**Background**

Growers with orchards, tall crops and steep slopes can't spray them well by tractor. Contractors and larger farms want a spraying quadcopter that one person can carry in a pickup, set up at the field edge and refill quickly. It will be sold and serviced through farm dealers.

**Goals**

- Carry 10 litres of spray in a payload of up to 11.28 kg.
- Spray at up to 4 L/min, in droplets whose size can be changed in flight.
- Fly for at least 7 minutes with a full tank, using no more than 80% of the battery.
- Give thrust of at least twice the full take-off weight, for gusts on slopes.
- Sense the crop below and obstacles ahead without outside help, and give the operator an adjustable forward view.
- Pack and unpack by hand, without tools. Tank and battery must also come out without tools.

**Constraints**

- Take-off mass at most 25 kg, the limit of the lighter class of operating rules.
- Ready to fly: within 2.1 x 2.1 m over the turning rotors. Packed: within 800 x 700 x 550 mm.
- The battery must suit the dealers' 50.4 V lithium chargers.
- It works in rain, dust and its own chemical mist, and is hosed down afterwards. Its electronics stay live while it stands waiting for a refill.
- Full landings at 1 m/s must leave no damage.
- Volume is 100 a year. It is a mid-priced product: cost matters, but reliability in the field matters as much.
- The maker is a small aircraft firm with its own machining, assembly and electronics benches. Its suppliers cover composites, castings, forgings, sheet and tube work, printing, plastics and rubber moulding, circuit boards and finishing.

## Design

**What the air has to carry**

The payload and the 25 kg limit leave 13.7 kg for the aircraft. I set its budget at 13.36 kg with battery, so it takes off at 24.64 kg, or 242 N. Each rotor then carries 60 N in hover.

Rotor size decides the endurance. With 762 mm rotors I expect about 3.2 kW in hover, which is 75 A at 42 V under load. A 12-cell, 13 Ah pack charges to the required 50.4 V and gives 13 x 0.8 / 75 x 60 = 8.3 minutes. Rotors of 600 mm would shorten the arms, but hover power rises roughly as the diameter falls: 95 A and 6.6 minutes, which is too short. With the rotor axes 1,090 mm apart in front, 1,010 mm apart behind and 995 mm fore and aft, the turning blades cover 1,852 x 1,757 mm.

Hover takes about 2.2 N m per rotor. I choose a direct-drive outrunner rated at 2.5 N m, with a 5.5 N m peak. At peak it lifts about 147 N, and 4 x 147 / 242 = 2.4 times the weight. That thrust needs 2,700 x √(147/60) = 4,200 rpm. At 100 rpm/V this is 42 V before losses, so the full figure is there only on a well-charged pack.

**Where ten litres sit**

A flat tank slung under the frame would fit, but it would have to be filled and removed among the skids, and a shallow half-full tank lets the liquid run far sideways. I stand the tank upright in a well in the middle of the frame, centred between the four rotors, so the trim changes little as it empties. Its shoulder rests on the two side rails and a spring plunger on each side holds it down. The battery sits behind it and balances the nose.

The well divides the frame into two bays. Rails and cross members are 40 x 20 x 1.5 mm aluminium channel, closed above and below by 1.5 mm aluminium sheet. Carbon plate would be lighter. Aluminium takes pressed-in nuts, costs less and needs no inserts, and I pay for that in mass.

**Getting four arms into a pickup**

Detachable arms would mean unplugging power, signal and hoses at every field, so the arms fold. The front and rear hinges on one side are only 537 mm apart, while each arm reaches 439 mm from its hinge to the edge of its pod. On plain vertical pivots the arms would meet. I roll each joint 20° about its tube. Over a 126° fold each rotor swings 364 mm sideways in the tilted plane, counting the pivot's 28 mm offset. The front ones drop by 364 x sin 20° = 124 mm and the rear ones rise as much, so the arms pass one above the other.

At peak thrust the joint sees 147 N x 0.395 m = 58 N m. The outer arm is a 32 x 1.5 mm carbon tube. At the mouth of its socket the stress is 147 x 354 / 1,047 = 50 MPa.

The joint itself is harder. Its faces are 43 mm across, so 58 N m asks for about 2.7 kN of pull, shared roughly equally by the pivot and the latch on the opposite side. A screwed collar would hold that, but it means several turns on each of four dirty threads. I use a quarter-turn cam in hardened stainless steel. It draws a steel pin home, stops 15° past dead centre and is held by a leaf spring. An eccentric bush sets the pull to about 750 N and takes up wear. Bending in hover needs about 520 N at the latch. Thrust also tends to fold the rear arms, which adds 60 x 0.395 x sin 20° / 0.049 = 165 N. At the built 26.6 kg the two come to 740 N, which leaves the preload almost no margin, so it must rise. Full thrust needs about 1.7 kN, and the faces may then part by a hair; the fatigue of pin and cam is still to be worked out. Shutting the cam takes 2 N m on a tab that ends 21 mm from its axis, so the thumb must push with at least 95 N. That is stiff, so the tab must be longer.

Disc springs on the pivot give about 4 N m of friction, so a folded arm stays where it is put. The joint halves are milled from 7075.

**Rotors and pods**

Each blade swings on a 10 mm post between two milled plates. I estimate its pull at 2.3 kN. The posts reach from plate to plate, so the screws tighten on metal and a wave washer alone sets the drag. The 800 blades a year, 400 of each hand, justify moulds: glass-filled nylon comes out alike in weight and shape. The pod is a milled aluminium clamp that carries the motor above and its controller below, in a gasketed bay.

**Making droplets**

Pressure nozzles are simple, but their droplet size is tied to flow and they clog. Spinning discs set droplet size by speed. Two 70 mm discs hang under the rear rotors, where the downwash takes the spray. At 12,000 rpm the rim runs at 44 m/s, and 2.5 L/min of water through one disc takes 0.0417 kg/s x 44 x 0.035 = 0.064 N m, against 0.07 N m rated. A 5 L/min diaphragm pump feeds both through a strainer whose bowl unscrews by hand. The discs hang 116 mm above the ground and tilt up for packing.

**Seeing branches**

A radar altimeter would work through mist but gives a poor picture of twigs. I use two stereo pairs, one forward and one downward, on a single milled carrier so that their alignment holds. The carrier and cameras weigh about 0.23 kg on four gel mounts of 1.5 N/mm, and swing at about 26 Hz, below the rotors' 45 turns a second in hover. With an empty tank these slow to 35, too near for good damping: the mounts must be softer. A separate tilting camera serves the operator. The computer's heat goes to fins behind the nose. With a small fan they and the shell shed 0.65 W/K, so 19 W warms them by about 30 K on the ground.

**Meeting the ground**

Each skid and its two legs are one bent 18 x 1 mm aluminium tube, set in milled sockets under the frame. Printed elbows only seat the crossbars, so no plastic lies between the rubber feet and the frame. A full landing at 1 m/s brings ½ x 24.64 x 1² = 12 J. I count on 15 J without a permanent bend.

**Making a hundred**

Covers, nose, lids and battery case are sintered nylon, which needs no tools and allows ribs and bosses anywhere. The tank is rotationally moulded polyethylene, with neck and ports welded in. Decks, gaskets and rubber bungs are laser cut. Motors, controllers, pump, cameras, valves and connectors are bought.

**Leads, hoses and water**

Power and signal leads run inside the arms, and the rear arms also carry a hose. Rubber bungs seal each tube on both sides of the hinge. Between them the leads lie loosely wound, with about 65 mm to spare for a fold that takes up to 50 mm. Foam gaskets, grommets and corner walls shut the bays, and the floors have drains. A blown fuse in a rotor feed would drop the aircraft, but without one a chafed lead could start a fire. So each arm has a 100 A fuse, soldered to the power board, that blows only on a dead short, which stops that rotor anyway. An arm draws 58 A at its peak; a short draws at least 42 / 0.03 = 1,400 A, by my estimate of 30 mΩ in pack and leads. Lifting out the battery isolates everything.

**Assembly and service**

Frame and landing gear come first, then the boards, the arms with finished pods, and the upper decks. Nose, hood, atomisers, pump, tank, propellers and battery follow. In the field the tank comes out after a quick coupling, a sensor plug and two plungers; the battery needs two plungers.

**Check against the brief**

- Tank: met. By a rough sum it holds 5.8 L above the rails and 5.5 L in the sump, 11.3 L to the crown.
- Payload: missed. The rotors can lift 11.28 kg, but the take-off limit leaves only 9.7 kg, as shown below. That is a little less than ten litres of water.
- Spray rate: not shown yet. At 4 L/min and 1.128 kg/L each disc takes 0.058 N m of its motor's 0.07, before drag in the shaft seal, which must be measured; the pump's full 5 L/min takes 0.072, too much for this motor. Droplet size follows disc speed; the spectrum is to be tested.
- Endurance: to be tested. Hover at 24.64 kg gives 8.3 minutes by calculation. At the built weight of 26.6 kg, with full payload, it takes 75 x (26.6 / 24.64)^1.5 = 84 A, and 10.4 / 84 x 60 = 7.4 minutes. Pump and discs draw 6.5 A more, but they empty the tank: sprayed out evenly, the aircraft averages 21 kg and 59 A, and 10.4 / (59 + 6.5) x 60 = 9.5 minutes. The 7.4 is only 6% to the good and rests on my expected hover power, which must be measured. At 25 kg hover takes 77 A and lasts 8.1 minutes.
- Thrust: missed on a part-used pack. By calculation it is 2.4 times the planned weight and 2.25 times the built one, but only on a well-charged pack. At the nominal 44.4 V, 190 A through 30 mΩ leave 38.7 V, or 3,870 rpm and 493 N: 1.9 times the built weight. The motor needs more rpm/V, then a test.
- Take-off mass: missed. Adding up the pieces gives about 15.3 kg, not 13.36. With full payload that is 26.6 kg, so the load must stay under 9.7 kg until weight comes out. At least 1.6 kg must come out: carbon decks are a first step, at the price of inserts and of glass faces that keep the carbon from corroding the rails, and the rest has to be found piece by piece.
- Size: met, at 1,852 x 1,757 mm open, for 2,100 x 2,100, and an estimated 680 x 610 x 470 mm packed, for 800 x 700 x 550.
- Tank and battery out without tools: met, by hand-pulled plungers, coupling and plug.
- Packing by hand: no tools needed, but the latches need longer tabs and a test of the thumb force.
- Chargers: met in voltage, at 12 x 4.2 = 50.4 V; a lead from the dealers' plug to the pack's isn't in the model yet.
- Sensing and operator's view: fitted; the stereo cameras need softer mounts, then a test of performance.
- Weather, mist and hosing: bays, pods and nose are gasketed. The operator's camera housing would be open round its lead and its lens, so a rubber bung closes it at the lead, and sealant round the lens and the back. To be tested.
- Standing live: about 30 K of warming in the nose; the sun's share, and the front bay's, are to be worked out, then tested in the sun.
- Landing: not shown. The built mass brings 13.3 J, plus 2.6 J for each 10 mm of give, against an assumed 15 J: the tube must be worked out, and thickened if need be, before a drop test.
- Cost: not costed; parts and hours must be priced before release.

Two weaknesses remain. A quadcopter can't stay up after losing a motor, and the fold latches must be reset as they wear. To fall clear of people, it needs a fence in the flight controller, set 90 m inside the cleared ground. The controller must also hold it to 5 m/s and to 10 m above the ground, and stop all rotors within half a second of losing one. None of this is in the model yet. In that half second the other three, at full thrust on an empty aircraft of the planned 13.36 kg, can add 3 x 147 / 13.36 x 0.5 = 16.5 m/s. It then covers 6.6 m and reaches 21.5 m/s. Down a 30° slope the fall lasts 3.4 s, and 6.6 + 21.5 x 3.4 = 80 m; the other 10 m are for wind and errors of position. Rows less than 90 m from the edge of the cleared ground go unsprayed. Growers have yet to be asked about that; if they refuse, the stop must be quicker. The half second has to be proved on a tether before the first sale. The joint's strength under repeated full thrust needs a test before the first sale.

The model that follows still lacks the lighter pieces and the other changes named above, and they hold up its release.

design.py (build123d, millimetres) builds the pieces and their assembly, and ends with product, the parts list, where each made piece names the folder of its shop programs. Its other words: bodies: what moves as one, the first standing still; joins: how the copies of a body hold; joints: a tree, each at 0 in the pose drawn; stops: copies that meet at the end of a range; cables: drawn only; order: each copy with the way it comes from, and how far; show: about six seconds of the product at work; bends: pressed aside as the other moves; carries: the load of its use; yearly: how many are made in a year; spec: the ratings, loads, sizes and flows of such a product; drives: what moves each axis; tools: tool points with their payload; balances: it walks, flies, swims or balances. Part 1 of 5:

FILE: design.py
"""Folding 10 litre spraying quadcopter with a stereo camera nose and two spinning-disc atomisers."""

import math
from collections import defaultdict
from functools import cache

from build123d import *


# Layout
ARM_Z = 266
WHEELBASE, FRONT_SPAN, REAR_SPAN = 995, 1090, 1010
FRONT_SWEEP, REAR_SWEEP = 32, 39
CANT = 20  # each folding joint is rolled about its tube: front arms fold back and down, rear arms forward and up
FOLD = 126
FOLD_AT = 395  # rotor axis to the faces of the folding joint
FRONT_ROTOR_PARKED, REAR_ROTOR_PARKED = 6, 6  # from the arm, the way the rotor turns

# Holes
CLEAR = {2: 2.4, 2.5: 2.9, 3: 3.4, 4: 4.5, 5: 5.5}
PITCH = {2: 0.4, 2.5: 0.45, 3: 0.5, 4: 0.7, 5: 0.8, 6: 1.0}
CLINCH_HOLE = {3: 4.2, 4: 5.4}
SUNK_HEAD = {3: 6.72, 4: 8.96, 5: 11.2}
TAPPING_PILOT, KEY_FLATS, KEY_DEEP, KEY_HOLE_DEEP = 2.3, 4, 3, 4.5

# Frame
FRAME_H, FLANGE, CHANNEL_WALL, NUT_LINE = 40, 20, 1.5, 12
RAIL_X, RAIL_FRONT, RAIL_REAR = 135, -195, 146
LEG_TOP_Y, LEG_SCREW_PITCH = 122, 32
LEG_SCREWS = [LEG_TOP_Y - LEG_SCREW_PITCH / 2, LEG_TOP_Y + LEG_SCREW_PITCH / 2]
NOSE_Y, WELL_Y, TAIL_Y = -280, 82, 235
RAIL_SCREWS = [RAIL_FRONT + 10, *(end * y for end in (-1, 1) for y in (WELL_Y + 8, *LEG_SCREWS))]
CROSS_L, CROSS_SCREWS = 2 * (RAIL_X - FLANGE) - 1, [-90, 90]
NOSE_SCREWS, NOSE_CABLE_X = [-102, -64, 64, 102], 80
DECK_T, DECK_MARGIN, DECK_CORNER = 1.5, 4, 5
FLOOR_Z, ROOF_Z = ARM_Z - FRAME_H / 2, ARM_Z + FRAME_H / 2 + DECK_T  # upper faces of the lower and upper decks
CLAMP_AT, CLAMP_L, CLAMP_W, CLAMP_WAIST, CLAMP_SLIT = 500, 40, 50, 40, 1.5
CLAMP_BOLTS = [(x, y) for x in (-14, 14) for y in (-20.5, 20.5)]
CLAMP_POST = 9
COMB_T, COMB_SQUEEZE, COMB_LAP, COMB_DEEP, COMB_SLOTS = 4, 0.2, 0.8, 5, [(-5.3, 9.2), (12, 5)]
CORNER_WALL, SEALANT = 1.8, 0.1
STRIP_T, STRIP_SET = 2, 1.4  # foam gaskets of the cradle and the battery's plug

# Folding joint: x along the arm, z along the pivot, the latch on the -y side
TUBE_D, TUBE_WALL, STUB_WALL, BOND = 32, 1.5, 2, 0.3
TUBE_SEAT_D, PEG_HOLE_D = TUBE_D + 0.04, 4.2
RIVET_D, RIVET_HOLE_D, RIVETS = 3.2, 3.3, [16, 28]
SLEEVE_D, COLLAR_D, FLARE, CHEEK_BLEND = 36, 43, 3, 6.5
ROOT_L, SOCKET_L, ROOT_FLOOR, SOCKET_FLOOR, WAY_D = 51, 41, 10, 8, 22
COLLAR_L = {-1: 12, 1: 9}  # of the root and of the socket
PIVOT_D, PIVOT_Y, EAR_R, EAR_SPAN, TONGUE_W, SPACER_T = 8, 28, 7.5, 34, 16, 1.5
EAR_BACK, EAR_BLEND, FORK_BLEND, FACE_RELIEF = 22, 2.2, 1.5, 0.15
SPRING_D, SPRING_BORE, SPRING_T, SPRING_FREE, SPRING_FITTED, SPRINGS = 15, 8.2, 0.8, 1.2, 0.95, 2
FORK = -TONGUE_W / 2 - SPACER_T, TONGUE_W / 2 + SPACER_T
SPRING_SEAT, WASHER_T = -EAR_SPAN / 2, 1.2
PIVOT_END = SPRING_SEAT - SPRING_FITTED - (SPRINGS - 1) * SPRING_T
RELIEF_Y, HEEL = 18.2, 7
PIVOT_HEAD_D, PIVOT_TOP, PIVOT_PLAY, PIVOT_TAP = 10, EAR_SPAN / 2 + 1.5, 0.02, 10
CAM_FLAT, CAM_X, LATCH_PIN_X, LATCH_PIN_D, LATCH_PIN_L, LATCH_PIN_OUT = 19, -5.5, 4.5, 4, 12, 4
LATCH_PIN_SEAT = LATCH_PIN_D + 0.03  # for retaining compound
CAM_D, CAM_T, CAM_BORE, CAM_LIFT = 29, 6, 9, 0.1
CAM_GRIP_L, CAM_GRIP_W, CAM_TURN = 21, 16, 90
CAM_GROOVE, CAM_GROOVE_DEEP, CAM_THROW, CAM_PAST_CENTRE, CAM_FLARE, CAM_DRAW = 4.6, 4.3, 0.8, 15, 3, 0.045
CAM_LAND_D, CAM_LAND_TOP, DETENT_R, DETENT_W, DETENT_BLEND, DETENT_DEEP = 22, CAM_T + 0.9, 10.6, 8, 1.5, 0.4
DETENTS = [-90, -90 - CAM_TURN]  # under the leaf when shut and when open
BUSH_HEAD_D, BUSH_FLATS, BUSH_TOP, BUSH_NECK = 13, 12, 10, CAM_LAND_TOP + 2 * CAM_LIFT
BUSH_SEAT_D, BUSH_SUNK, BUSH_OFFSET, BUSH_PLAY, CAM_SCREW = 8, 2.5, 0.4, 0.02, (5, 18)
KEEPER_FLAT, KEEPER_X, KEEPER_L, KEEPER_W, KEEPER_PITCH = 17.5, -37, 18, 8, 10
LEAF_T, LEAF_W, LEAF_PRELOAD = 0.6, 4.8, 0.4
KEEPER_H = CAM_FLAT + CAM_LIFT + CAM_LAND_TOP - DETENT_DEEP - LEAF_PRELOAD - KEEPER_FLAT
KEEPER_SCREWS = [KEEPER_X - KEEPER_PITCH / 2, KEEPER_X + KEEPER_PITCH / 2]
STUB_END = FOLD_AT - CLAMP_AT - CLAMP_L / 2

# Motor pod: origin where the arm meets the rotor axis, x outward
POD_D, POD_H, POD_BAY_D, POD_DECK, POD_NECK, POD_BLEND = 88, 21, 73, 3.5, 44, 20
POD_SLEEVE_D, POD_SLEEVE_FROM, POD_SLEEVE_TO, POD_TUBE_END, POD_FILLET = 41, -96, -44.5, -47, 6.5
POD_SCREWS, POD_SCREW_Y, POD_LUG_R = [-88, -73], 22, 4.5
POD_PEG_X = -54
POD_SLIT, POD_SAW_D, POD_SAW_END = 1.5, 40, (-62, 34.5)
POD_GROOVES, POD_GROOVE_W, POD_GROOVE_DEEP = [-79, -61], 4, 0.8
POD_WINDOW_W, POD_WINDOW_H, POD_WINDOW_L, POD_CENTRE_D = 26, 13.5, 15, 20
POD_TOP, POD_CEILING = POD_H / 2, POD_H / 2 - POD_DECK
LID_D, LID_H, LID_WALL, LID_BOSS_D, LID_BOSS_H, LID_SCREW_R, LID_SCREW_ANGLES = 77, 6, 1.6, 28, 5.5, 33.5, [0, 110, -110]
LID_Z, LID_LUG_D, LID_LUG_R = -POD_H / 2 - LID_H, 7, 12.5
HOSE_EXIT_R, HOSE_EXIT_ANGLE, REAR_LID_WALL = 28.5, 45, 3
SPOUT, SPOUT_L, SPOUT_WALL, SPOUT_SLOPE, SPOUT_ASIDE, SPOUT_LEAD = (16, 10), 8, 1.5, 45, 2, 6.4  # aside and lead: from the hose
POD_GASKET_T, POD_GASKET_SET, POD_STOP_D, WEEP_D = 1.5, 1, 5.6, 2
COVER_FROM, COVER_TO, COVER_W, COVER_H, COVER_SCREWS = -44, -27, 39, 16.5, [(-38, -15), (-38, 15)]
CAPACITOR_D, CAPACITOR_L, CAPACITOR_X, CAPACITOR_Y = 10, 12.5, -35.5, [-5.1, 5.1]
ESC_L, ESC_W, ESC_H, ESC_X, ESC_SCREWS = 38, 44, 9, 1, [(0, -27), (0, 27)]
PHASE_X, PHASE_SLOT, PHASE_PITCH, PHASE_LUG, PHASE_Z = 27, 7.5, 5.5, (13, 16), -5.5

# Leads and hoses in an arm, and the rubber bungs that seal round them
POWER_WIRE, PHASE_WIRE, SIGNAL_WIRE, TRUNK, HOSE = 4.5, 3.5, 3, 5, 6
LANES = {"plus": (1.2, -2.2), "minus": (6.5, -1), "signal": (3, 3.8), "hose": (-5, -2.5), "disc": (-7.6, 2.6)}  # across a right arm, and upward
FRONT_LOOM = {"plus": POWER_WIRE, "minus": POWER_WIRE, "signal": SIGNAL_WIRE}
REAR_LOOM = {**FRONT_LOOM, "hose": HOSE, "disc": SIGNAL_WIRE}
BUNG_T, BUNG_GRIP, BUNG_SPREAD = 3, 0.3, 1.15  # grip: by how much it is too large, and its holes too small; spread: of the lanes

# Motor, inside
BELL_D, BELL_FROM, BELL_TO, BELL_RING, BELL_VENTS = 86, 12.5, 45.5, 1.7, 12
STATOR_D, STACK_FROM, STACK_H, SLOTS, POLES = 78, 15.5, 20, 36, 40
MOTOR_FOOT_D, MOTOR_SCREW_R, POST_D, POST_TOP = 48, 20, 29, 37.5
SHAFT_D, BEARING_D, BEARING_W, BEARING_Z, BEARING_PRESS = 12, 24, 6, [13, 31.5], 0.01  # 6901
POST_BORE, SHAFT_SHOULDER_D, SHAFT_END, SHAFT_CHAMFER = 21, 15, BEARING_Z[0] + 0.2, 0.5  # the shaft ends short, so that its screw clamps the inner rings
BEARING_SPACER_BORE, BEARING_SPACER_COLLAR_D, BEARING_SPACER_COLLAR_H = SHAFT_D + 0.1, POST_BORE - 0.6, 3

# Propeller
HUB_Z, HUB_LOWER_T, HUB_GAP, HUB_UPPER_T = 46, 4.5, 10, 3.5
HUB_END_D, HUB_MIDDLE_D, HUB_POST_D, HUB_PILOT_D, HUB_EYE_D = 28, 44, 8, 10, 14
HUB_SCREWS = [(x, y) for x in (-14, 14) for y in (-9, 9)]
BLADE_PIVOT, BLADE_ROOT_T = 35, 7.5
BLADE_POST_D, BLADE_POST_TAP, BLADE_BORE = 10, 8, 10.25
BLADE_CORE, BLADE_CORE_DEEP = (7.9, 11.3), 0.7
WAVE_D, WAVE_BORE, WAVE_FITTED = 18, 10.5, 0.5
BLADE_POSTS = [(-BLADE_PIVOT, 0), (BLADE_PIVOT, 0)]
BLADE_WASHER_D, BLADE_WASHER_T = 24, (HUB_GAP - WAVE_FITTED - BLADE_ROOT_T) / 2
BLADE_Z, HUB_TOP = HUB_Z + HUB_LOWER_T + (HUB_GAP + WAVE_FITTED) / 2, HUB_Z + HUB_LOWER_T + HUB_GAP + HUB_UPPER_T
BLADE_RANGE, STOWED = [-81, 115], (70, 114, -75)
# Their cone lets the pull of their own mass take most of the thrust's bending off the shank
# From the pivot: distance, y of the leading and trailing edge, their heights, thickness
BLADE_ROWS = [(6, 12, -12, 0, 0, 5.4), (17, 11, -18, 0.5, -0.5, 5.9), (26, 14, -23, 3.2, -4.5, 5.7), (38, 18, -30, 6.5, -10.8, 5.3),
              (55, 22, -39, 8.3, -15.3, 4.8), (78, 24, -44, 9, -16.8, 4.5), (115, 23, -43, 9, -13.8, 4.2), (165, 21, -39, 8.7, -8.3, 3.8),
              (235, 17, -31, 8.2, -2.1, 3.2), (290, 13, -25, 8.4, 1.9, 2.6), (318, 10, -22, 8.8, 3.8, 2.2), (335, 4, -19, 9.5, 5.7, 1.8), (346, -9, -15, 8.9, 8.1, 1.2)]
# Control points of a section: share of the chord, camber, and half the thickness of the shank and of the aerofoil
BLADE_SECTION, BLADE_GATE_X = [(0, 0, 0, 0), (0.02, 0, 0.5, 0.5), (0.4, 0.06, 0.67, 0.75), (0.98, 0, 0.5, 0.36), (1, 0, 0, 0)], -13.7

# Atomiser: origin as the pod's, tilt axis along y
BRACKET_D, BRACKET_BOTTOM, BRACKET_SCREW_R, STEM_D = 41, -27, 16.5, 18
KNUCKLE_Z, KNUCKLE_D, KNUCKLE_W, KNUCKLE_TONGUE = -41, 26, 18, 8
TILT_RANGE = [-69, 59]
HEAD_D, HEAD_TOP, HEAD_BOTTOM, HEAD_WALL, HEAD_FLUTES, HEAD_SCREW_SEAT = 58, -54, -87.5, 2, 6, -78
BODY_D, BODY_BOTTOM, BODY_NOSE_D, BODY_LUG_R, BODY_LUG_D, BODY_LUG_H, BODY_LUG_BLEND = 38, -142, 22, 20, 7, 14, 3.5
SPINNER_D, SPINNER_L, SPINNER_FACE, SPINNER_SHAFT, SPINNER_SCREW_R = 24, 60, -128, 5, 8.5
SEAL_D, SEAL_H = 10, 4
LEAD_Z, LEAD_ANGLE, LEAD_SLOT, SLOT_FILLER_T = -72, 72, 3.6, 4
FEED_D, FEED_R, FEED_BOTTOM, FEED_OUTLET_R, INLET_Z, INLET_FACE, INLET_W, FEED_PLUG_TAP = 3.3, 15.5, -133.5, 7, -95, 23.5, 12, 5.2
DISC_D, DISC_Z, DISC_RIM, DISC_T = 70, -149.5, 1.5, 2.5
DISC_FLANGE_D, DISC_FLANGE_T = 12, 1.5
DISC_STUD, DISC_STUD_END, DISC_SQUARE = 3, DISC_Z - DISC_FLANGE_T - 4.5, 3.05
DISC_WELL_D, DISC_WELL_DEEP, DISC_SEAT_D, DISC_GROOVES, DISC_GROOVE_W, DISC_GROOVE_DEEP = 26, 1, DISC_FLANGE_D, 12, 2, 0.6

# Landing gear
SKID_X, SKID_Z, SKID_CORNER_Y, LEG_SPLAY, LEG_RAKE = 188, 22, 237, 12.5, 27
LEG_D, LEG_WALL, SKID_BEND_R, LEG_END = 18, 1, 36, 248
SKID_BEND = 90 + LEG_RAKE
ELBOW_D, ELBOW_ARC, ELBOW_LIP, GEAR_PLAY = 22, 112, 4, 0.2
CROSSBAR_SCREW, CROSSBAR_HOLE_D, ELBOW_SCREW_SEAT, ELBOW_PAD_D = (6, 25, 10, 2, 4, 8), 6.1, 11.5, 12  # a shoulder screw
CROSSBAR_D, CROSSBAR_ANGLE, CROSSBAR_SOCKET_D = 12, 77, 15.6  # the angle: how far round the bend it sits
CROSSBAR_SOCKET = CROSSBAR_SCREW[1] - ELBOW_SCREW_SEAT, 25
CROSSBAR_PLUG_D, CROSSBAR_PLUG_L = CROSSBAR_D - 2 * LEG_WALL - 0.1, 14
LEG_SOCKET_D, LEG_SOCKET_FROM, LEG_SHOULDER, LEG_BOLT, LEG_PLAY = 22, 215, 238, 229, 0.1  # along the leg
LEG_FLANGE_T, LEG_FLANGE_R, LEG_STUB_W, LEG_STUB = 6, 6.5, 23, (-1.5, 19)
LEG_FLANGE = [(8, -22.5), (8, 0), (-4, 22.5), (-41, 34.5), (-52, 34.5), (-52, 22), (-18.5, -6), (-18.5, -22.5)]
LEG_FLANGE_SCREWS = [*((-NUT_LINE, y - LEG_TOP_Y) for y in LEG_SCREWS), (CROSS_SCREWS[1] - RAIL_X, LEG_TOP_Y - WELL_Y - NUT_LINE)]
FOOT_W, FOOT_L, FOOT_RING_D, FOOT_WALL, FOOT_MOUTH, FOOT_Y = 29, 40, 24, 3, 14, 158

# Tank: origin on the floor under its middle
TANK_WALL, TANK_EDGE = 3, 7
SUMP_W, SUMP_L, SUMP_Z, SUMP_CORNER, SUMP_BACK, SUMP_SLOPE = 226, 156, 76, 39, 28, (130, 215)
SHOULDER_W, SHOULDER_LEN, SHOULDER_Z, SHOULDER_CORNER = 338, 190, 290, 22
SHOULDER_TOP, CROWN_W, CROWN_EDGE_Z, CROWN_Z, BROW_R = 367, 272, 407, 411, 32
NECK_Y, NECK_Z, NECK_TILT, NECK_FOOT_D, NECK_D, NECK_STEP, NECK_H = -22, 396, 15, 104, 86, 19, 30
NECK_THREAD, NECK_PITCH, NECK_HOLE, NECK_BORE = 80, 3, 72, 66
CAP_D, CAP_H, CAP_TOP_T, CAP_SEAL_T, CAP_SEAL_SET, CAP_RELIEF_D, VENT_D = 90, 14, 2.5, 2, 1.6, 81, 6
VENT_HOLES, VENT_HOLE_D, VENT_HOLE_R, VENT_SKIRT_D = 4, 2.5, 6.2, 20
POCKET_L, POCKET_H, POCKET_DEEP, POCKET_PLAY = 34, 18, 8, 0.5
DIP_D, DIP_BORE, DIP_BEND_R, DIP_ANGLE, SINKER_D, SINKER_L = 10, 7, 20, 60, 13, 9
BASKET_RIM_D, BASKET_RIM_T, BASKET_DEEP = 70, 1.5, 50
PORT_Z, OUTLET_X, LEVEL_X, PORT_HOLE, PORT_FLANGE_D, PORT_FLANGE_T = 101, -45, 45, 22, 30, 7
PORT_THREAD, PORT_PITCH, SPIGOT_L, SPIGOT_PLAY = 16, 1.5, 5, 0.1
PORT_CORD, PORT_SEAT_D, PORT_SEAT_DEEP = 1.5, 20, 1.15  # for an O-ring 16 x 1.5
GUIDE_SCREWS, GUIDE_X, GUIDE_H, GUIDE_PLAY = [93, 107], 84, 20, 0.8
PAD_L, PAD_W, PAD_T = 140, 17, SHOULDER_Z - ARM_Z - FRAME_H / 2

# Index plungers M12 x 1.5, which lock the tank and the battery
PLUNGER_THREAD, PLUNGER_L, PLUNGER_PIN, PLUNGER_TRAVEL, PLUNGER_HEX, PLUNGER_KNOB = 12, 20, 6, 6, (14, 7), (25, 24)
PLUNGER_NUT, PLUNGER_NUT_AT, PLUNGER_BOSS_D = (PLUNGER_THREAD, 18, 6), 8, 26
HOLDER_SCREWS, HOLDER_T, HOLDER_DROP = [-20, 20], 5, 14
TANK_PLUNGER = SUMP_W / 2 + 1.3 + PLUNGER_L, ARM_Z - FRAME_H / 2 - HOLDER_DROP

# Nose: origin in the middle of its back face, at the height of the arms
NOSE_W, NOSE_L, NOSE_WALL = 300, 120, 1.8
NOSE_TOP, NOSE_BOTTOM, NOSE_BROW, NOSE_CHIN, BROW_Y, CHIN_Y = 53, -80, 28.5, -60.5, -72, -42
NOSE_SIDE_R, NOSE_EDGE_R = 11, 5
BADGE_W, BADGE_H, BADGE_Z, BADGE_CORNER, BADGE_DEEP = 106, 50, -17, 12, 2
EYE_X, EYE_Z, EYE_RING_D, EYE_DEEP = 97.5, -6.5, 42, 11
BEZEL_OUTLINE = [(-32, -22.5), (23, -22.5), (35, 22.5), (-32, 22.5)]
BEZEL_SCREWS = [(-38, 0), (0, 28.5)]
BEZEL_RIB_R, BEZEL_RIB_W, BEZEL_RIB_ARC, BEZEL_RIB_DEEP = 24.5, 2, 90, 4
DOWN_X, DOWN_Y, DOWN_D, DOWN_CEILING = 77.5, -81, 48, -64
WINDOW_D, WINDOW_T, APERTURE_D = 36, 2, 31
BACK_T, GASKET_T, GASKET_SET, LEDGE_W = 2.5, 3, 2, 7
SHELL_SCREWS = [(x, z) for x in (-136, 0, 136) for z in (44, -71)]
SHELL_SLOT_TRAVEL, BACK_PLAY = 0.8, 0.5  # shell and back shrink unlike over their width
SHELL_BOSS_D, SHELL_STOP_D, GLAND_THREAD, GLAND_ROOM_D = 12, 7, 12, 21
CAMERA_W, CAMERA_L, LENS_D, LENS_L, CAMERA_SCREW_PITCH, DOWN_CAMERA_Z = 30, 20, 14, 13, 20, -23
CARRIER_Y, CARRIER_T, CARRIER_SEAT, CARRIER_W, CARRIER_Z = -66, 4, 1, 266, (-48, 13)
ISOLATOR_D, ISOLATOR_H, ISOLATORS = 15, 15, [(x, z) for x in (-121, 121) for z in (5, -40)]
SNUBBERS, SNUBBER_POST_D, SNUBBER_PIN_D, SNUBBER_D, SNUBBER_L, SNUBBER_PLAY = [(-123, -17.5), (123, -17.5)], 11, 6, 9, 10, 2
SPREADER_W, SPREADER_H, SPREADER_T, SPREADER_Z = 108, 70, 3.5, -29
FINS, FIN_PITCH, FIN_T, FIN_H, FIN_L, FIN_TOP = 5, 7.2, 1.6, 20, 81, -30.2
FAN_W, FAN_T, FAN_PITCH, FAN_Z, FAN_POST = 40, 10, 32, -43.5, 7  # a standard 40 mm fan
FAN_SCREWS = [(side * FAN_PITCH / 2, FAN_Z + FAN_PITCH / 2) for side in (-1, 1)]
SPREADER_SCREWS = [(x, z) for x in (-49, 49) for z in (-60, -28)]
COMPUTER_W, COMPUTER_H, COMPUTER_GAP, COMPUTER_SCREWS = 96, 58, 7, [(x, z) for x in (-44, 44) for z in (-51, -1)]

# Pilot camera: origin on its tilt axis
PILOT_Y, PILOT_Z, PILOT_PARKED, PILOT_TILT = -250, 164, 8, 45
PILOT_W, PILOT_DROP, PILOT_L, PILOT_SNOUT, PILOT_LENS_D, PILOT_WALL = 41, 5, 24, 16, 17, 2
YOKE_IN, YOKE_OUT, YOKE_L, YOKE_SCREWS, PILOT_LUG_R = 21.5, 31, 16, [(-50, 0), (50, 0)], 11.5
PILOT_SCREWS = [(-15, 15), (15, -15)]
PILOT_BUNG_D, PILOT_LEAD = 6, 2.5

# Front bay
HUB_BOARD, HUB_BOARD_Y, HUB_BOARD_T, HUB_BOARD_SCREWS = (100, 60), -210, 1.6, [(x, y) for x in (-46, 46) for y in (-26, 26)]
HUB_SOCKETS = {"controller": (0, 23), "link": (-28, 23), "signals": (-24, 13), "supply": (24, 13), "arming": (38, 13), "front left signal": (-40, 2), "front right signal": (40, 2),
               "radio": (-32, -9), "fan": (-36, -18), "pilot camera": (36, -13), "computer": (20, -23)}
STANDOFF_L, BOARD_CORNER, GNSS_PORT, LINK_PORT_X = 10, 3, (20, -14), -23
BOARD_Z = FLOOR_Z - DECK_T + STANDOFF_L
CONTROLLER, CONTROLLER_Y, CONTROLLER_FEET = (62, 44, 18), -135, [(x, y) for x in (-39, 39) for y in (-15, 15)]
CONTROLLER_ISOLATOR = 9, 5  # ends and waist
GNSS_D, GNSS_H, GNSS_Y, GNSS_SCREWS = 50, 15, -246, [(-30, 0), (30, 0)]
RADIO, RADIO_Y, RADIO_SCREWS = (56, 36, 14), -194, [(-33, 0), (33, 0)]
HOOD_H, HOOD_WALL, HOOD_LEAN, HOOD_RIM, HOOD_END = 30, 1.5, 14, (0.7, 3.7), -98
HOOD_BOSSES = {(80, -254): (-90, 24), (96, -125): (0, 140)}  # of the right half, each with the headings of its ribs
HOOD_RIB_FOOT, HOOD_RIB_REACH = 5, 80
HOOD_SCREWS = [(side * x, y) for side in (-1, 1) for x, y in HOOD_BOSSES]
SWITCH_AT, SWITCH_D = (66, -140), 12

# Rear bay and battery
BATTERY_Y, BATTERY, CASE_WALL, BATTERY_LID_T, BATTERY_LID_LIP, BATTERY_PLAY = 167, (160, 120, 98), 2, 3, 3, 0.5
CELLS, CELL_Y, BATTERY_LID_SCREWS = (154, 43, 92), 31, [-71, -53, 53, 71]
SWELLING_PAD_T = 6
PLUG, PLUG_EAR_T, PLUG_FLOAT, PLUG_SCREWS, BLADES, CONTACT, DATA_PIN_D = (44, 16, 20), 4.6, 1, [-33, 33], [-13, 13], (12, 2, 13), 1.5
PLUG_SCREW = 5, 6, 9, 4, 4, 8  # shoulder and its length, head and its height, thread and its length
PLINTH_H, PLINTH_SLOT = 10, (42, 7)
PLUG_SEAT = PLINTH_H + PLUG_SCREW[1] - PLUG_EAR_T
SOCKET_BASE, SOCKET_NECK, SOCKET_EAR_T, SOCKET_SCREWS, SOCKET_COLLAR = (52, 16), (44, 8), 3, [(-30, 0), (30, 0)], (49, 13, 5)
POWER_BOARD, POWER_BOARD_T, CONTACT_SLOT, DATA_HOLE_D = (112, 92), 2.0, (12.3, 2.3), 1.8
ROOF_WINDOW, CRADLE_GASKET_W = (POWER_BOARD[0] + 12, POWER_BOARD[1] + 8), 4
POWER_BOARD_CORNERS = [(x, y) for x in (-32, 32) for y in (-41, 41)]
POWER_BOARD_SCREWS = POWER_BOARD_CORNERS + SOCKET_SCREWS
POWER_SOCKETS = {"signals": (-13, -39), "supply": (8, -39), "meter": (20, -39), "level": (20, -30), "pump": (-42, 30),
                 **{f"{name} {hand}{use}": (side * x, y) for hand, side in (("left", -1), ("right", 1))
                    for name, use, x, y in (("front", "", 48, -33), ("rear", "", 48, -13), ("rear", " signal", 46, 1), ("rear", " disc", 24, -20))}}
ARM_SOCKET_PITCH, BMS_Z = 7.2, 36  # XT60
ARM_FUSE, ARM_FUSE_TABS, ARM_FUSES = (10, 16, 8), (8, 24, 1.5), [(x, 23) for x in (-26, -9, 9, 26)]
CRADLE_FLOOR, CRADLE_WALL, CRADLE_H, CRADLE_FLARE, CRADLE_SCREWS = 3, 2.2, 45, 5, [(x, y) for x in (-71, 71) for y in (-40, 40)]
BATTERY_PLUNGER = BATTERY[0] / 2 + BATTERY_PLAY + PLUNGER_L, ROOF_Z + 20
BATTERY_Z, BATTERY_KEYS, BATTERY_KEY = ROOF_Z + CRADLE_FLOOR, [(40, 1), (-20, -1)], (8, 7, 16)  # keys: x, and on which side

# Pump and meter under the rear bay
PUMP_AT, PUMP_DROP, PUMP_FEET, PUMP_PORT = (-22, 160), 30, [(x, y) for x in (-29, 29) for y in (-12, 32)], (38, -36)
STRAINER_D, STRAINER_X, STRAINER_H, STRAINER_INLET, STRAINER_STEM = 36, -22, 18, 28, 12
BOWL_THREAD, BOWL_PITCH, BOWL_THREAD_L, BOWL_L, BOWL_WALL, SCREEN_D = 32, 2, 8, 46, 2, 18
METER_AT, METER_DROP, METER_L, METER_FEET = (50, 189), 18, 44, [(-18, 0), (18, 0)]
HOSE_HOLES, METER_HOLE, LEVEL_HOLE, PUMP_HOLE, PILOT_HOLE = [(-80, 144), (80, 144)], (70, 114), (53, 112), (-68, 202), (66, -226)
FAN_HOLE, DRAIN_D, FRONT_DRAINS, REAR_DRAINS = (-66, -226), 3, [(60, -107), (72, -252)], [(34, 107), (74, 211)]  # the drains of the right half
LEAD_HOLES, HOSE_GROMMET, LEAD_GROMMET = [METER_HOLE, LEVEL_HOLE, PUMP_HOLE], (16, 6), (10, 3)  # hole in the deck, and bore

UP = (Align.CENTER, Align.CENTER, Align.MIN)
CUT = Mode.SUBTRACT
X, Y, Z = Vector(1, 0, 0), Vector(0, 1, 0), Vector(0, 0, 1)


def sin(degrees):
    return math.sin(math.radians(degrees))


def cos(degrees):
    return math.cos(math.radians(degrees))


def polar(radius, degrees):
    return radius * cos(degrees), radius * sin(degrees)


def across_y(y):
    """A sketch plane at y, with x to the right and z upward; it extrudes toward -y."""
    return Plane.XZ.offset(-y)


def both_sides(half):
    """An outline from its right half."""
    return [*half, *((-x, y) for x, y in reversed(half) if x)]


def outline(points, plane=Plane.XY, radius=0, grow=0):
    """A polygon, grown all round and then rounded at its corners."""
    with BuildSketch(plane, mode=Mode.PRIVATE) as sketch:
        area = sum(a[0] * b[1] - b[0] * a[1] for a, b in zip(points, [*points[1:], points[0]]))
        Polygon(*(points if area > 0 else points[::-1]), align=None)
        if grow:
            offset(amount=grow, kind=Kind.INTERSECTION)
        if radius:
            fillet(sketch.vertices(), radius)
    return sketch.sketch


def slab(xs, ys, zs, radius=0, mode=Mode.ADD):
    """Feature: a block between two x, two y and two z, with its upright edges rounded."""
    corners = [(xs[0], ys[0]), (xs[1], ys[0]), (xs[1], ys[1]), (xs[0], ys[1])]
    extrude(outline(corners, Plane.XY.offset(min(zs)), radius), amount=abs(zs[1] - zs[0]), mode=mode)


def span(size, middle=0):
    return middle - size / 2, middle + size / 2


def boss(d, start, end, mode=Mode.ADD):
    """Feature: a cylinder from one point to another."""
    way = Vector(end) - Vector(start)
    add(Solid.make_cylinder(d / 2, way.length, Plane(Vector(start), z_dir=way)), mode=mode)


def hole(d, start, end):
    boss(d, start, end, CUT)


def turned(profile, at=(0, 0, 0), way=Z, mode=Mode.ADD):
    """Feature: the profile of (radius, height) revolved about the line from at along way."""
    base = Plane(Vector(at), z_dir=way)
    revolve(outline(profile, Plane(base.origin, x_dir=base.x_dir, z_dir=-base.y_dir)), Axis(base.origin, way), mode=mode)


def countersink(m, at, way, depth):
    """Feature: a clearance hole for an ISO 10642 screw whose head looks along way."""
    head, clear = SUNK_HEAD[m] / 2, CLEAR[m] / 2
    turned([(0, 0), (head, 0), (clear, clear - head), (clear, -depth), (0, -depth)], at, way, CUT)


def hexagon(flats, at, way, length, mode=Mode.ADD):
    with BuildSketch(Plane(Vector(at), z_dir=way), mode=Mode.PRIVATE) as sketch:
        RegularPolygon(flats / 2, 6, major_radius=False)
    extrude(sketch.sketch, amount=length, mode=mode)


def other_hand(part, plane=Plane.YZ):
    with BuildPart() as mirrored:
        add(mirror(part, plane, mode=Mode.PRIVATE))
    return mirrored.part


def facing(at, way):
    """The place of a fastener that bears at a point, with its head along way."""
    return Plane(Vector(at), z_dir=way).location


def point(place, *at):
    return (place * Pos(*at)).position


def direction(place, way):
    return point(place, way) - place.position


# Name: side, end, heading, roll of the folding joint, sense of the rotor seen from above
ARMS = {"front right": (1, -1, -FRONT_SWEEP, -CANT, -1), "front left": (-1, -1, 180 + FRONT_SWEEP, 180 + CANT, 1),
        "rear right": (1, 1, REAR_SWEEP, 180 - CANT, 1), "rear left": (-1, 1, 180 - REAR_SWEEP, CANT, -1)}
POD = {name: Pos(side * (REAR_SPAN if end > 0 else FRONT_SPAN) / 2, end * WHEELBASE / 2, ARM_Z) * Rot(0, 0, heading)
       for name, (side, end, heading, _, _) in ARMS.items()}
HINGE = {name: POD[name] * Pos(-FOLD_AT, 0, 0) * Rot(ARMS[name][3], 0, 0) for name in ARMS}
CLAMP = {name: POD[name] * Pos(-CLAMP_AT, 0, 0) * Rot(180 * (side == end), 0, 0) for name, (side, end, *_) in ARMS.items()}
NOSE = Pos(0, NOSE_Y, ARM_Z)
NECK = Pos(0, NECK_Y, NECK_Z) * Rot(NECK_TILT, 0, 0)
ELBOW = Pos(SKID_X, -SKID_CORNER_Y, SKID_Z) * Rot(0, -LEG_SPLAY, 0)
LEG_WAY, LEG_ACROSS = Vector(0, sin(LEG_RAKE), cos(LEG_RAKE)), Vector(0, -cos(LEG_RAKE), sin(LEG_RAKE))
BEND_CENTRE = Vector(0, SKID_BEND_R * sin(SKID_BEND / 2) / cos(SKID_BEND / 2), SKID_BEND_R)
CROSSBAR_AT = BEND_CENTRE - Vector(0, sin(CROSSBAR_ANGLE), cos(CROSSBAR_ANGLE)) * SKID_BEND_R
CROSSBAR_WAY = Vector(-cos(LEG_SPLAY), 0, sin(LEG_SPLAY))
CROSSBAR_END = point(ELBOW, CROSSBAR_AT + CROSSBAR_WAY * CROSSBAR_SOCKET[0])
LEG_SOCKET = Pos(RAIL_X, -LEG_TOP_Y, FLOOR_Z - DECK_T)


# ---------------------------------------------------------------- frame

def channel(start, end, screws, web_holes=()):
    """Channel along x with its back on y = 0, drilled for clinch nuts."""
    top, inner = FRAME_H / 2, FRAME_H / 2 - CHANNEL_WALL
    with BuildPart() as part:
        with BuildSketch(Plane.YZ.offset(start)):
            Rectangle(FLANGE, FRAME_H, align=(Align.MIN, Align.CENTER))
            with Locations((CHANNEL_WALL, 0)):
                Rectangle(FLANGE, 2 * inner, align=(Align.MIN, Align.CENTER), mode=CUT)
        extrude(amount=end - start)
        for x in screws:
            hole(CLINCH_HOLE[4], (x, NUT_LINE, -top), (x, NUT_LINE, top))
        for x, d in web_holes:
            hole(d, (x, 0, 0), (x, CHANNEL_WALL, 0))
    return part.part


NOSE_BEAM_HOLES = [*((x, CLINCH_HOLE[4]) for x in NOSE_SCREWS), (NOSE_CABLE_X, GLAND_ROOM_D)]


def make_side_rail():
    return channel(RAIL_FRONT, RAIL_REAR, RAIL_SCREWS + HOLDER_SCREWS)


CROSS_HOLES = [(side * x, CLEAR[3]) for side in (-1, 1) for x in GUIDE_SCREWS]


def make_cross_member():
    return channel(*span(CROSS_L), CROSS_SCREWS, CROSS_HOLES)


def make_nose_beam():
    return channel(*span(CROSS_L), CROSS_SCREWS, NOSE_BEAM_HOLES)


def make_cable_comb():
    """Pushed into a rail over the laid cables, in sealant, it keeps them on the web and shuts the bay off from the tank's well."""
    with BuildPart() as part:
        with BuildSketch():
            RectangleRounded(FLANGE - CHANNEL_WALL + COMB_LAP, FRAME_H - 2 * (CHANNEL_WALL - COMB_SQUEEZE), 0.5, align=(Align.MIN, Align.CENTER))
            for y, width in COMB_SLOTS:
                with Locations((0, y)):
                    RectangleRounded(2 * COMB_DEEP, width, 2.2, mode=CUT)
        extrude(amount=COMB_T)
    return part.part


def deck_outline(end):
    """Plan of the front (-1) or rear (1) bay: square at the tank, with a lobe over each arm clamp."""
    clamp = CLAMP["rear right" if end > 0 else "front right"]
    outer, side = CLAMP_L / 2 + DECK_MARGIN / 2, CLAMP_W / 2 + DECK_MARGIN
    near, far, root = point(clamp, outer, side, 0), point(clamp, outer, -side, 0), point(clamp, 0, side, 0)
    waist = near.Y + (root.Y - near.Y) * (near.X - RAIL_X) / (near.X - root.X)
    tip = TAIL_Y if end > 0 else NOSE_Y
    corner = near.X + (far.X - near.X) * (tip - near.Y) / (far.Y - near.Y)
    return both_sides([(RAIL_X, end * WELL_Y), (RAIL_X, waist), (near.X, near.Y), (corner, tip)])


def deck_screws(end):
    tip = TAIL_Y if end > 0 else NOSE_Y
    rails = [(side * (RAIL_X - NUT_LINE), y) for side in (-1, 1) for y in RAIL_SCREWS if y * end > 0]
    return rails + [(x, y) for x in CROSS_SCREWS for y in (end * (WELL_Y + NUT_LINE), tip - end * NUT_LINE)]


def clamp_bolts(end):
    return [tuple(point(CLAMP[name], x, y, 0))[:2] for name in ARMS if ARMS[name][1] == end for x, y in CLAMP_BOLTS]


def shifted(points, x, y):
    return [(x + u, y + v) for u, v in points]


def deck(end, holes, windows=()):
    """holes: (diameter, points); windows: (x, y, width, length)."""
    with BuildPart() as part:
        with BuildSketch():
            add(outline(deck_outline(end), radius=DECK_CORNER))
            for d, points in [(CLEAR[4], deck_screws(end) + clamp_bolts(end)), *holes]:
                with Locations(*points):
                    Circle(d / 2, mode=CUT)
            for x, y, width, length in windows:
                with Locations((x, y)):
                    RectangleRounded(width, length, 8, mode=CUT)
        extrude(amount=DECK_T)
    return part.part


def make_front_floor():
    return deck(-1, [(CLINCH_HOLE[3], shifted(HUB_BOARD_SCREWS, 0, HUB_BOARD_Y)), (CLEAR[4], shifted(CONTROLLER_FEET, 0, CONTROLLER_Y)),
                     (CLINCH_HOLE[4], shifted(YOKE_SCREWS, 0, PILOT_Y)), (LEAD_GROMMET[0], [PILOT_HOLE, FAN_HOLE]), (DRAIN_D, both_sides(FRONT_DRAINS))])


def make_rear_floor():
    return deck(1, [(CLINCH_HOLE[3], shifted(POWER_BOARD_SCREWS, 0, BATTERY_Y) + shifted(METER_FEET, *METER_AT)),
                    (CLINCH_HOLE[4], shifted(PUMP_FEET, *PUMP_AT)), (HOSE_GROMMET[0], HOSE_HOLES), (LEAD_GROMMET[0], LEAD_HOLES), (DRAIN_D, both_sides(REAR_DRAINS))])


def make_front_roof():
    nuts = HOOD_SCREWS + shifted(GNSS_SCREWS, 0, GNSS_Y) + shifted(RADIO_SCREWS, 0, RADIO_Y)
    return deck(-1, [(CLINCH_HOLE[3], nuts)], [(0, CONTROLLER_Y - 2, 170, 62), *((side * 60, -212, 40, 66) for side in (-1, 1))])


def make_rear_roof():
    return deck(1, [(CLINCH_HOLE[3], shifted(CRADLE_SCREWS, 0, BATTERY_Y))], [(0, BATTERY_Y, *ROOF_WINDOW)])


def corner_wall(end):
    """Bedded in sealant, it closes a bay from the end of the rail to the end of the beam, round the arm's stub."""
    plan, clamp = deck_outline(end), CLAMP["rear right" if end > 0 else "front right"]
    x, rail, tip = CROSS_L / 2 + SEALANT, (RAIL_REAR if end > 0 else RAIL_FRONT) + end * SEALANT, TAIL_Y if end > 0 else NOSE_Y
    low, high = span(FRAME_H - 2 * SEALANT, ARM_Z)
    with BuildPart() as part:
        extrude(outline(plan, Plane.XY.offset(low), DECK_CORNER), amount=high - low)
        extrude(outline(plan, Plane.XY.offset(low), DECK_CORNER - CORNER_WALL, -CORNER_WALL), amount=high - low, mode=CUT)
        slab((x, 2 * RAIL_X), (rail, tip + end), (low, high), mode=Mode.INTERSECT)
        if end > 0:
            slab((x, x + CORNER_WALL), (tip - FLANGE + 2.5, tip), (low, high))
        hole(TUBE_D + 0.4, clamp.position, point(clamp, CLAMP_L, 0, 0))
    return part.part


def make_front_corner_wall():
    return corner_wall(-1)


def make_rear_corner_wall():
    return corner_wall(1)


def make_arm_clamp():
    """Slit on the +y side, where the deck bolts draw it shut on the stub; the screw on the other side sets the cant."""
    with BuildPart() as part:
        with BuildSketch(Plane.XY.offset(-FRAME_H / 2)):
            RectangleRounded(CLAMP_L, CLAMP_W, CLAMP_POST / 2)
            with Locations((0, CLAMP_WAIST / 2 + 10), (0, -CLAMP_WAIST / 2 - 10)):
                RectangleRounded(18, 20, 5.4, mode=CUT)
            with Locations(*CLAMP_BOLTS):
                Circle(CLEAR[4] / 2, mode=CUT)
            RectangleRounded(18, 22, 5.4, mode=CUT)
        extrude(amount=FRAME_H)
        mouth, bore = CLAMP_L / 2, TUBE_SEAT_D / 2
        turned([(0, -mouth), (bore, -mouth), (bore, mouth - 0.5), (bore + 0.5, mouth), (0, mouth)], way=X, mode=CUT)
        slab(span(CLAMP_L), (0, CLAMP_W), span(CLAMP_SLIT), mode=CUT)
        hole(4, (0, 0, 0), (0, -CLAMP_W, 0))
    return part.part


# ---------------------------------------------------------------- folding arm

STUB_HOLES = [Vector(0, -cos(CANT), side * sin(CANT)) for side in (-1, 1)]


def tube(d, wall, start, end):
    boss(d, (start, 0, 0), (end, 0, 0))
    hole(d - 2 * wall, (start, 0, 0), (end, 0, 0))


def make_arm_stub():
    with BuildPart() as part:
        tube(TUBE_D, STUB_WALL, STUB_END, -ROOT_FLOOR)
        for x in KEEPER_SCREWS:
            hole(3, (x, 0, 0), (x, -TUBE_D, 0))
        for way in STUB_HOLES:
            hole(PEG_HOLE_D, X * (FOLD_AT - CLAMP_AT) + way * 10, X * (FOLD_AT - CLAMP_AT) + way * TUBE_D)
    return part.part


def make_arm_tube():
    """Drilled in one jig. The rivets clock it in the socket, and the hole that comes to lie underneath clocks the pod."""
    peg = X * (FOLD_AT + POD_PEG_X)
    with BuildPart() as part:
        tube(TUBE_D, TUBE_WALL, SOCKET_FLOOR, FOLD_AT + POD_TUBE_END)
        for x in RIVETS:
            hole(RIVET_HOLE_D, (x, 0, 0), (x, TUBE_D, 0))
        for side in (-1, 1):
            way = Vector(0, side * sin(CANT), cos(CANT)) * TUBE_D
            hole(PEG_HOLE_D, peg - way, peg + way)
    return part.part

def hinge_half(way, length, floor, ear):
    """Sleeve and collar of one half, which lies on that side of x = 0, with its knuckle cut to the outline ear."""
    bore, sleeve, back = (TUBE_D + BOND) / 2, SLEEVE_D / 2, way * COLLAR_L[way]
    with BuildPart() as part:
        with BuildSketch(Plane.YZ) as collar:
            Circle(COLLAR_D / 2)
            Rectangle(RELIEF_Y, EAR_SPAN, align=(Align.MIN, Align.CENTER))
            fillet([v for v in collar.vertices() if 1 < v.X < RELIEF_Y - 1], CHEEK_BLEND)
        extrude(amount=back)
        extrude(ear, amount=EAR_SPAN / 2, both=True)
        with BuildSketch():
            with BuildLine():
                Polyline((back + way * FLARE, sleeve), (way * length, sleeve), (way * length, 0), (back, 0), (back, sleeve + FLARE))
                RadiusArc((back, sleeve + FLARE), (back + way * FLARE, sleeve), -way * FLARE)
            make_face()
        revolve(axis=Axis.X)
        turned([(0, 0), (WAY_D / 2 + 1, 0), (WAY_D / 2, 1), (WAY_D / 2, floor), (bore, floor), (bore, length - 0.5), (bore + 0.5, length), (0, length)], way=X * way, mode=CUT)
        slab(span(2 * length), (-COLLAR_D, -CAM_FLAT), span(COLLAR_D), mode=CUT)
        hole(PIVOT_D, (0, PIVOT_Y, -EAR_SPAN), (0, PIVOT_Y, EAR_SPAN))
    return part.part


def knuckle(way, heel=None):
    """The eye, on a neck as long as the collar, which blends into the mating face."""
    def tangents(at):
        bearing, spread = math.degrees(math.atan2(at[1], at[0])), math.degrees(math.acos(EAR_R / math.hypot(*at)))
        return outline(shifted([(0, 0), polar(EAR_R, bearing - spread), at, polar(EAR_R, bearing + spread)], 0, PIVOT_Y))
    back = way * COLLAR_L[way]
    with BuildSketch(mode=Mode.PRIVATE) as sketch:
        with Locations((0, PIVOT_Y)):
            Circle(EAR_R)
        add(outline([(0, RELIEF_Y), (back, RELIEF_Y), (back, EAR_BACK), (0, PIVOT_Y)]))
        add(tangents((back, EAR_BACK - PIVOT_Y)))
        fillet(sketch.vertices().sort_by_distance((0, PIVOT_Y - EAR_R, 0))[0], EAR_BLEND)
        if heel:
            add(tangents(heel))
    return sketch.sketch


def clear_knuckle(low, high):
    """Feature: takes a knuckle away between two heights, and leaves a fillet at the foot of what stands."""
    section = outline([(RELIEF_Y, low), (COLLAR_D, low), (COLLAR_D, high), (RELIEF_Y, high)], Plane.YZ, FORK_BLEND)
    extrude(section, amount=ROOT_L, both=True, mode=CUT)


@cache
def make_hinge_root():
    with BuildPart() as part:
        add(hinge_half(-1, ROOT_L, ROOT_FLOOR, knuckle(-1)))
        clear_knuckle(*FORK)
        hole(PIVOT_HEAD_D, (0, PIVOT_Y, 0), (0, PIVOT_Y, EAR_SPAN))
        slab(span(KEEPER_L + 1, KEEPER_X), (-COLLAR_D, -KEEPER_FLAT), span(COLLAR_D), mode=CUT)
        hole(CAM_SCREW[0], (CAM_X, 0, BUSH_OFFSET), (CAM_X, -COLLAR_D, BUSH_OFFSET))
        hole(BUSH_SEAT_D, (CAM_X, BUSH_SUNK - CAM_FLAT, BUSH_OFFSET), (CAM_X, -COLLAR_D, BUSH_OFFSET))
        for x in KEEPER_SCREWS:  # root and stub are tapped in one go once they are bonded; here each by itself
            hole(3, (x, 0, 0), (x, -COLLAR_D, 0))
    return part.part


def tongue():
    """Its heel lands on the floor of the root's fork when the arm is folded."""
    drop = PIVOT_Y - RELIEF_Y
    return knuckle(1, (-HEEL * cos(FOLD) - drop * sin(FOLD), HEEL * sin(FOLD) - drop * cos(FOLD)))


@cache
def make_arm_socket():
    """Its face is relieved on the latch's side. The joint bears in the middle, so that the latch's pull takes up the pivot's play too."""
    with BuildPart() as part:
        add(hinge_half(1, SOCKET_L, SOCKET_FLOOR, tongue()))
        clear_knuckle(TONGUE_W / 2, COLLAR_D)
        clear_knuckle(-COLLAR_D, -TONGUE_W / 2)
        slab((0, FACE_RELIEF), (-COLLAR_D, 0), span(2 * COLLAR_D), mode=CUT)
        hole(LATCH_PIN_SEAT, (LATCH_PIN_X, 0, 0), (LATCH_PIN_X, -COLLAR_D, 0))
        for x in RIVETS:
            hole(RIVET_HOLE_D, (x, 0, 0), (x, COLLAR_D, 0))
    return part.part


def make_fold_pivot():
    """Its head slides in one ear. The springs outside the other ear draw its shoulder onto the tongue."""
    shank, head, shoulder = (PIVOT_D - PIVOT_PLAY) / 2, (PIVOT_HEAD_D - PIVOT_PLAY) / 2, TONGUE_W / 2
    with BuildPart() as part:
        turned([(0, PIVOT_TOP), (head - 0.3, PIVOT_TOP), (head, PIVOT_TOP - 0.3), (head, shoulder), (shank, shoulder), (shank, PIVOT_END + 0.3), (shank - 0.3, PIVOT_END), (0, PIVOT_END)])
        hole(5, (0, 0, PIVOT_END), (0, 0, PIVOT_END + PIVOT_TAP))
        hole(5 - PITCH[5], (0, 0, PIVOT_END), (0, 0, PIVOT_END + PIVOT_TAP + 3))
        hole(KEY_FLATS, (0, 0, PIVOT_TOP), (0, 0, PIVOT_TOP - KEY_HOLE_DEEP))
        hexagon(KEY_FLATS, (0, 0, PIVOT_TOP), -Z, KEY_DEEP, CUT)
    return part.part


def ring(outer, inner, thickness):
    with BuildPart() as part:
        with BuildSketch():
            Circle(outer / 2)
            Circle(inner / 2, mode=CUT)
        extrude(amount=thickness)
    return part.part


def make_fold_spacer():
    return ring(2 * EAR_R - 0.5, PIVOT_D + 0.3, SPACER_T)


def make_disc_spring():
    """Drawn free. A nested pair presses the tongue on the spacer with 1,550 N, whose 4 N m of friction keep a folded arm where it is put."""
    rim, bore = SPRING_D / 2, SPRING_BORE / 2
    with BuildPart() as part:
        turned([(rim, 0), (rim, SPRING_T), (bore, SPRING_FREE), (bore, SPRING_FREE - SPRING_T)])
    return part.part


def cam_track():
    """The groove draws the pin home, strains the joint by the draw, and ends past dead centre, so that the pull holds the cam shut.
    At the other end of the turn the pin meets the wall of the flared slot through which it leaves."""
    reach, pin, half, far = LATCH_PIN_X - CAM_X, LATCH_PIN_D / 2, CAM_GROOVE / 2, CAM_GRIP_L + CAM_GROOVE
    centre, wall = Vector(polar(-CAM_THROW, CAM_TURN - CAM_PAST_CENTRE)), CAM_GROOVE - pin
    shut = Vector(polar(reach, CAM_TURN)) - centre
    with BuildSketch(mode=Mode.PRIVATE) as groove:
        with BuildLine(mode=Mode.PRIVATE):
            arc = CenterArc(centre, shut.length + pin - CAM_DRAW - half, 12, math.degrees(math.atan2(shut.Y, shut.X)) - 12)
        SlotArc(arc, CAM_GROOVE)
        with Locations((reach, half - pin)):
            Circle(half)
        add(outline([(reach, -pin), (reach + 3, -pin), (far, -pin - CAM_FLARE), (far, wall + CAM_FLARE), (reach + 4, wall), (reach, wall + 1.2)]))
    return groove.sketch


@cache
def make_latch_cam():
    """For the right arms. The leaf drops into a notch of its land when it is shut, and when it is open."""
    with BuildPart(mode=Mode.PRIVATE) as notch:
        with BuildSketch(Plane.XY.offset(CAM_LAND_TOP - DETENT_DEEP)), Locations((DETENT_R + DETENT_W / 2, 0)):
            SlotCenterToCenter(DETENT_W, DETENT_W)
        extrude(amount=CAM_T)
        fillet(notch.faces().sort_by(Axis.Z)[0].edges(), DETENT_BLEND)
    with BuildPart() as part:
        with BuildSketch() as plan:
            Circle(CAM_D / 2)
            Rectangle(CAM_GRIP_L, CAM_GRIP_W, align=(Align.MIN, Align.CENTER))
            fillet([v for v in plan.vertices() if v.X > 1 and abs(v.Y) > 1], 3.2)
        extrude(amount=CAM_T)
        Cylinder(CAM_LAND_D / 2, CAM_LAND_TOP, align=UP)
        with Locations(*(Rot(0, 0, angle) for angle in DETENTS)):
            add(notch.part, mode=CUT)
        hole(CAM_BORE, (0, 0, 0), (0, 0, CAM_LAND_TOP))
        extrude(cam_track(), amount=CAM_GROOVE_DEEP, dir=Z, mode=CUT)
    return part.part


def make_left_latch_cam():
    return other_hand(make_latch_cam(), Plane.XZ)


def make_cam_bush():
    """The cam turns on its eccentric journal. Turned by its flats, it shifts the cam along the arm, which takes up play, tolerance and wear.
    It is set until the greased cam takes 2 N m to shut, for a pull of about 750 N, and the cam screw then clamps it in its seat."""
    with BuildPart() as part:
        boss(BUSH_HEAD_D, (0, 0, BUSH_NECK), (0, 0, BUSH_TOP))
        slab(span(BUSH_FLATS), span(2 * BUSH_HEAD_D), (BUSH_NECK, BUSH_TOP), mode=Mode.INTERSECT)
        boss(CAM_BORE - BUSH_PLAY, (BUSH_OFFSET, 0, CAM_LIFT), (BUSH_OFFSET, 0, BUSH_NECK))
        boss(BUSH_SEAT_D - BUSH_PLAY, (0, 0, -BUSH_SUNK), (0, 0, CAM_LIFT))
        countersink(CAM_SCREW[0], (0, 0, BUSH_TOP), Z, BUSH_TOP + BUSH_SUNK)
    return part.part


def keeper_plate(thickness, reach=0):
    """reach: how far the middle of a tongue's round end lies from the middle of the screws."""
    with BuildPart() as part:
        with BuildSketch():
            RectangleRounded(KEEPER_L, KEEPER_W, 3)
            if reach:
                SlotCenterPoint((reach / 2, 0), (reach, 0), LEAF_W)
            with GridLocations(KEEPER_PITCH, 0, 2, 1):
                Circle(CLEAR[3] / 2, mode=CUT)
        extrude(amount=thickness)
    return part.part


def bung(shape, leads):
    """leads: (diameter, x, y). It is pushed home in sealant."""
    with BuildPart() as part:
        with BuildSketch():
            add(shape)
            for d, x, y in leads:
                with Locations((x, y)):
                    Circle((d - BUNG_GRIP) / 2, mode=CUT)
        extrude(amount=BUNG_T)
    return part.part


def arm_bung(loom):
    """One in the stub and one at the far end of the tube shut the bay and the pod off from the folding joint. A left arm's are turned over."""
    return bung(Circle((TUBE_D + BUNG_GRIP) / 2 - TUBE_WALL), [(d, *(BUNG_SPREAD * v for v in LANES[which])) for which, d in loom.items()])


def make_front_arm_bung():
    return arm_bung(FRONT_LOOM)


def make_rear_arm_bung():
    return arm_bung(REAR_LOOM)


def make_leaf_block():
    return keeper_plate(KEEPER_H)


def make_latch_leaf():
    return keeper_plate(LEAF_T, CAM_X - DETENT_R - KEEPER_X)


# ---------------------------------------------------------------- motor pod and propeller

LID_SCREWS = [polar(LID_SCREW_R, angle) for angle in LID_SCREW_ANGLES]
MOTOR_SCREWS = [polar(MOTOR_SCREW_R, 45 + 90 * k) for k in range(4)]
POD_CLAMP_SCREWS = [(x, side * POD_SCREW_Y) for x in POD_SCREWS for side in (-1, 1)]
POD_SCREW_SEAT, POD_TAP_DEPTH = POD_TOP - 3, 8


def pod_plan():
    with BuildSketch(mode=Mode.PRIVATE) as plan:
        Circle(POD_D / 2)
        Rectangle(-POD_SLEEVE_FROM, POD_NECK, align=(Align.MAX, Align.CENTER))
        fillet([v for v in plan.vertices() if POD_SLEEVE_FROM + 1 < v.X < 0 and abs(v.Y) > 1], POD_BLEND)
        with Locations(*POD_CLAMP_SCREWS):
            Circle(POD_LUG_R)
        fillet([v for v in plan.vertices() if POD_SLEEVE_FROM + 1 < v.X < POD_SCREWS[1] + POD_LUG_R + 1 and abs(abs(v.Y) - POD_NECK / 2) < 0.01], 2.6)
    return plan.sketch
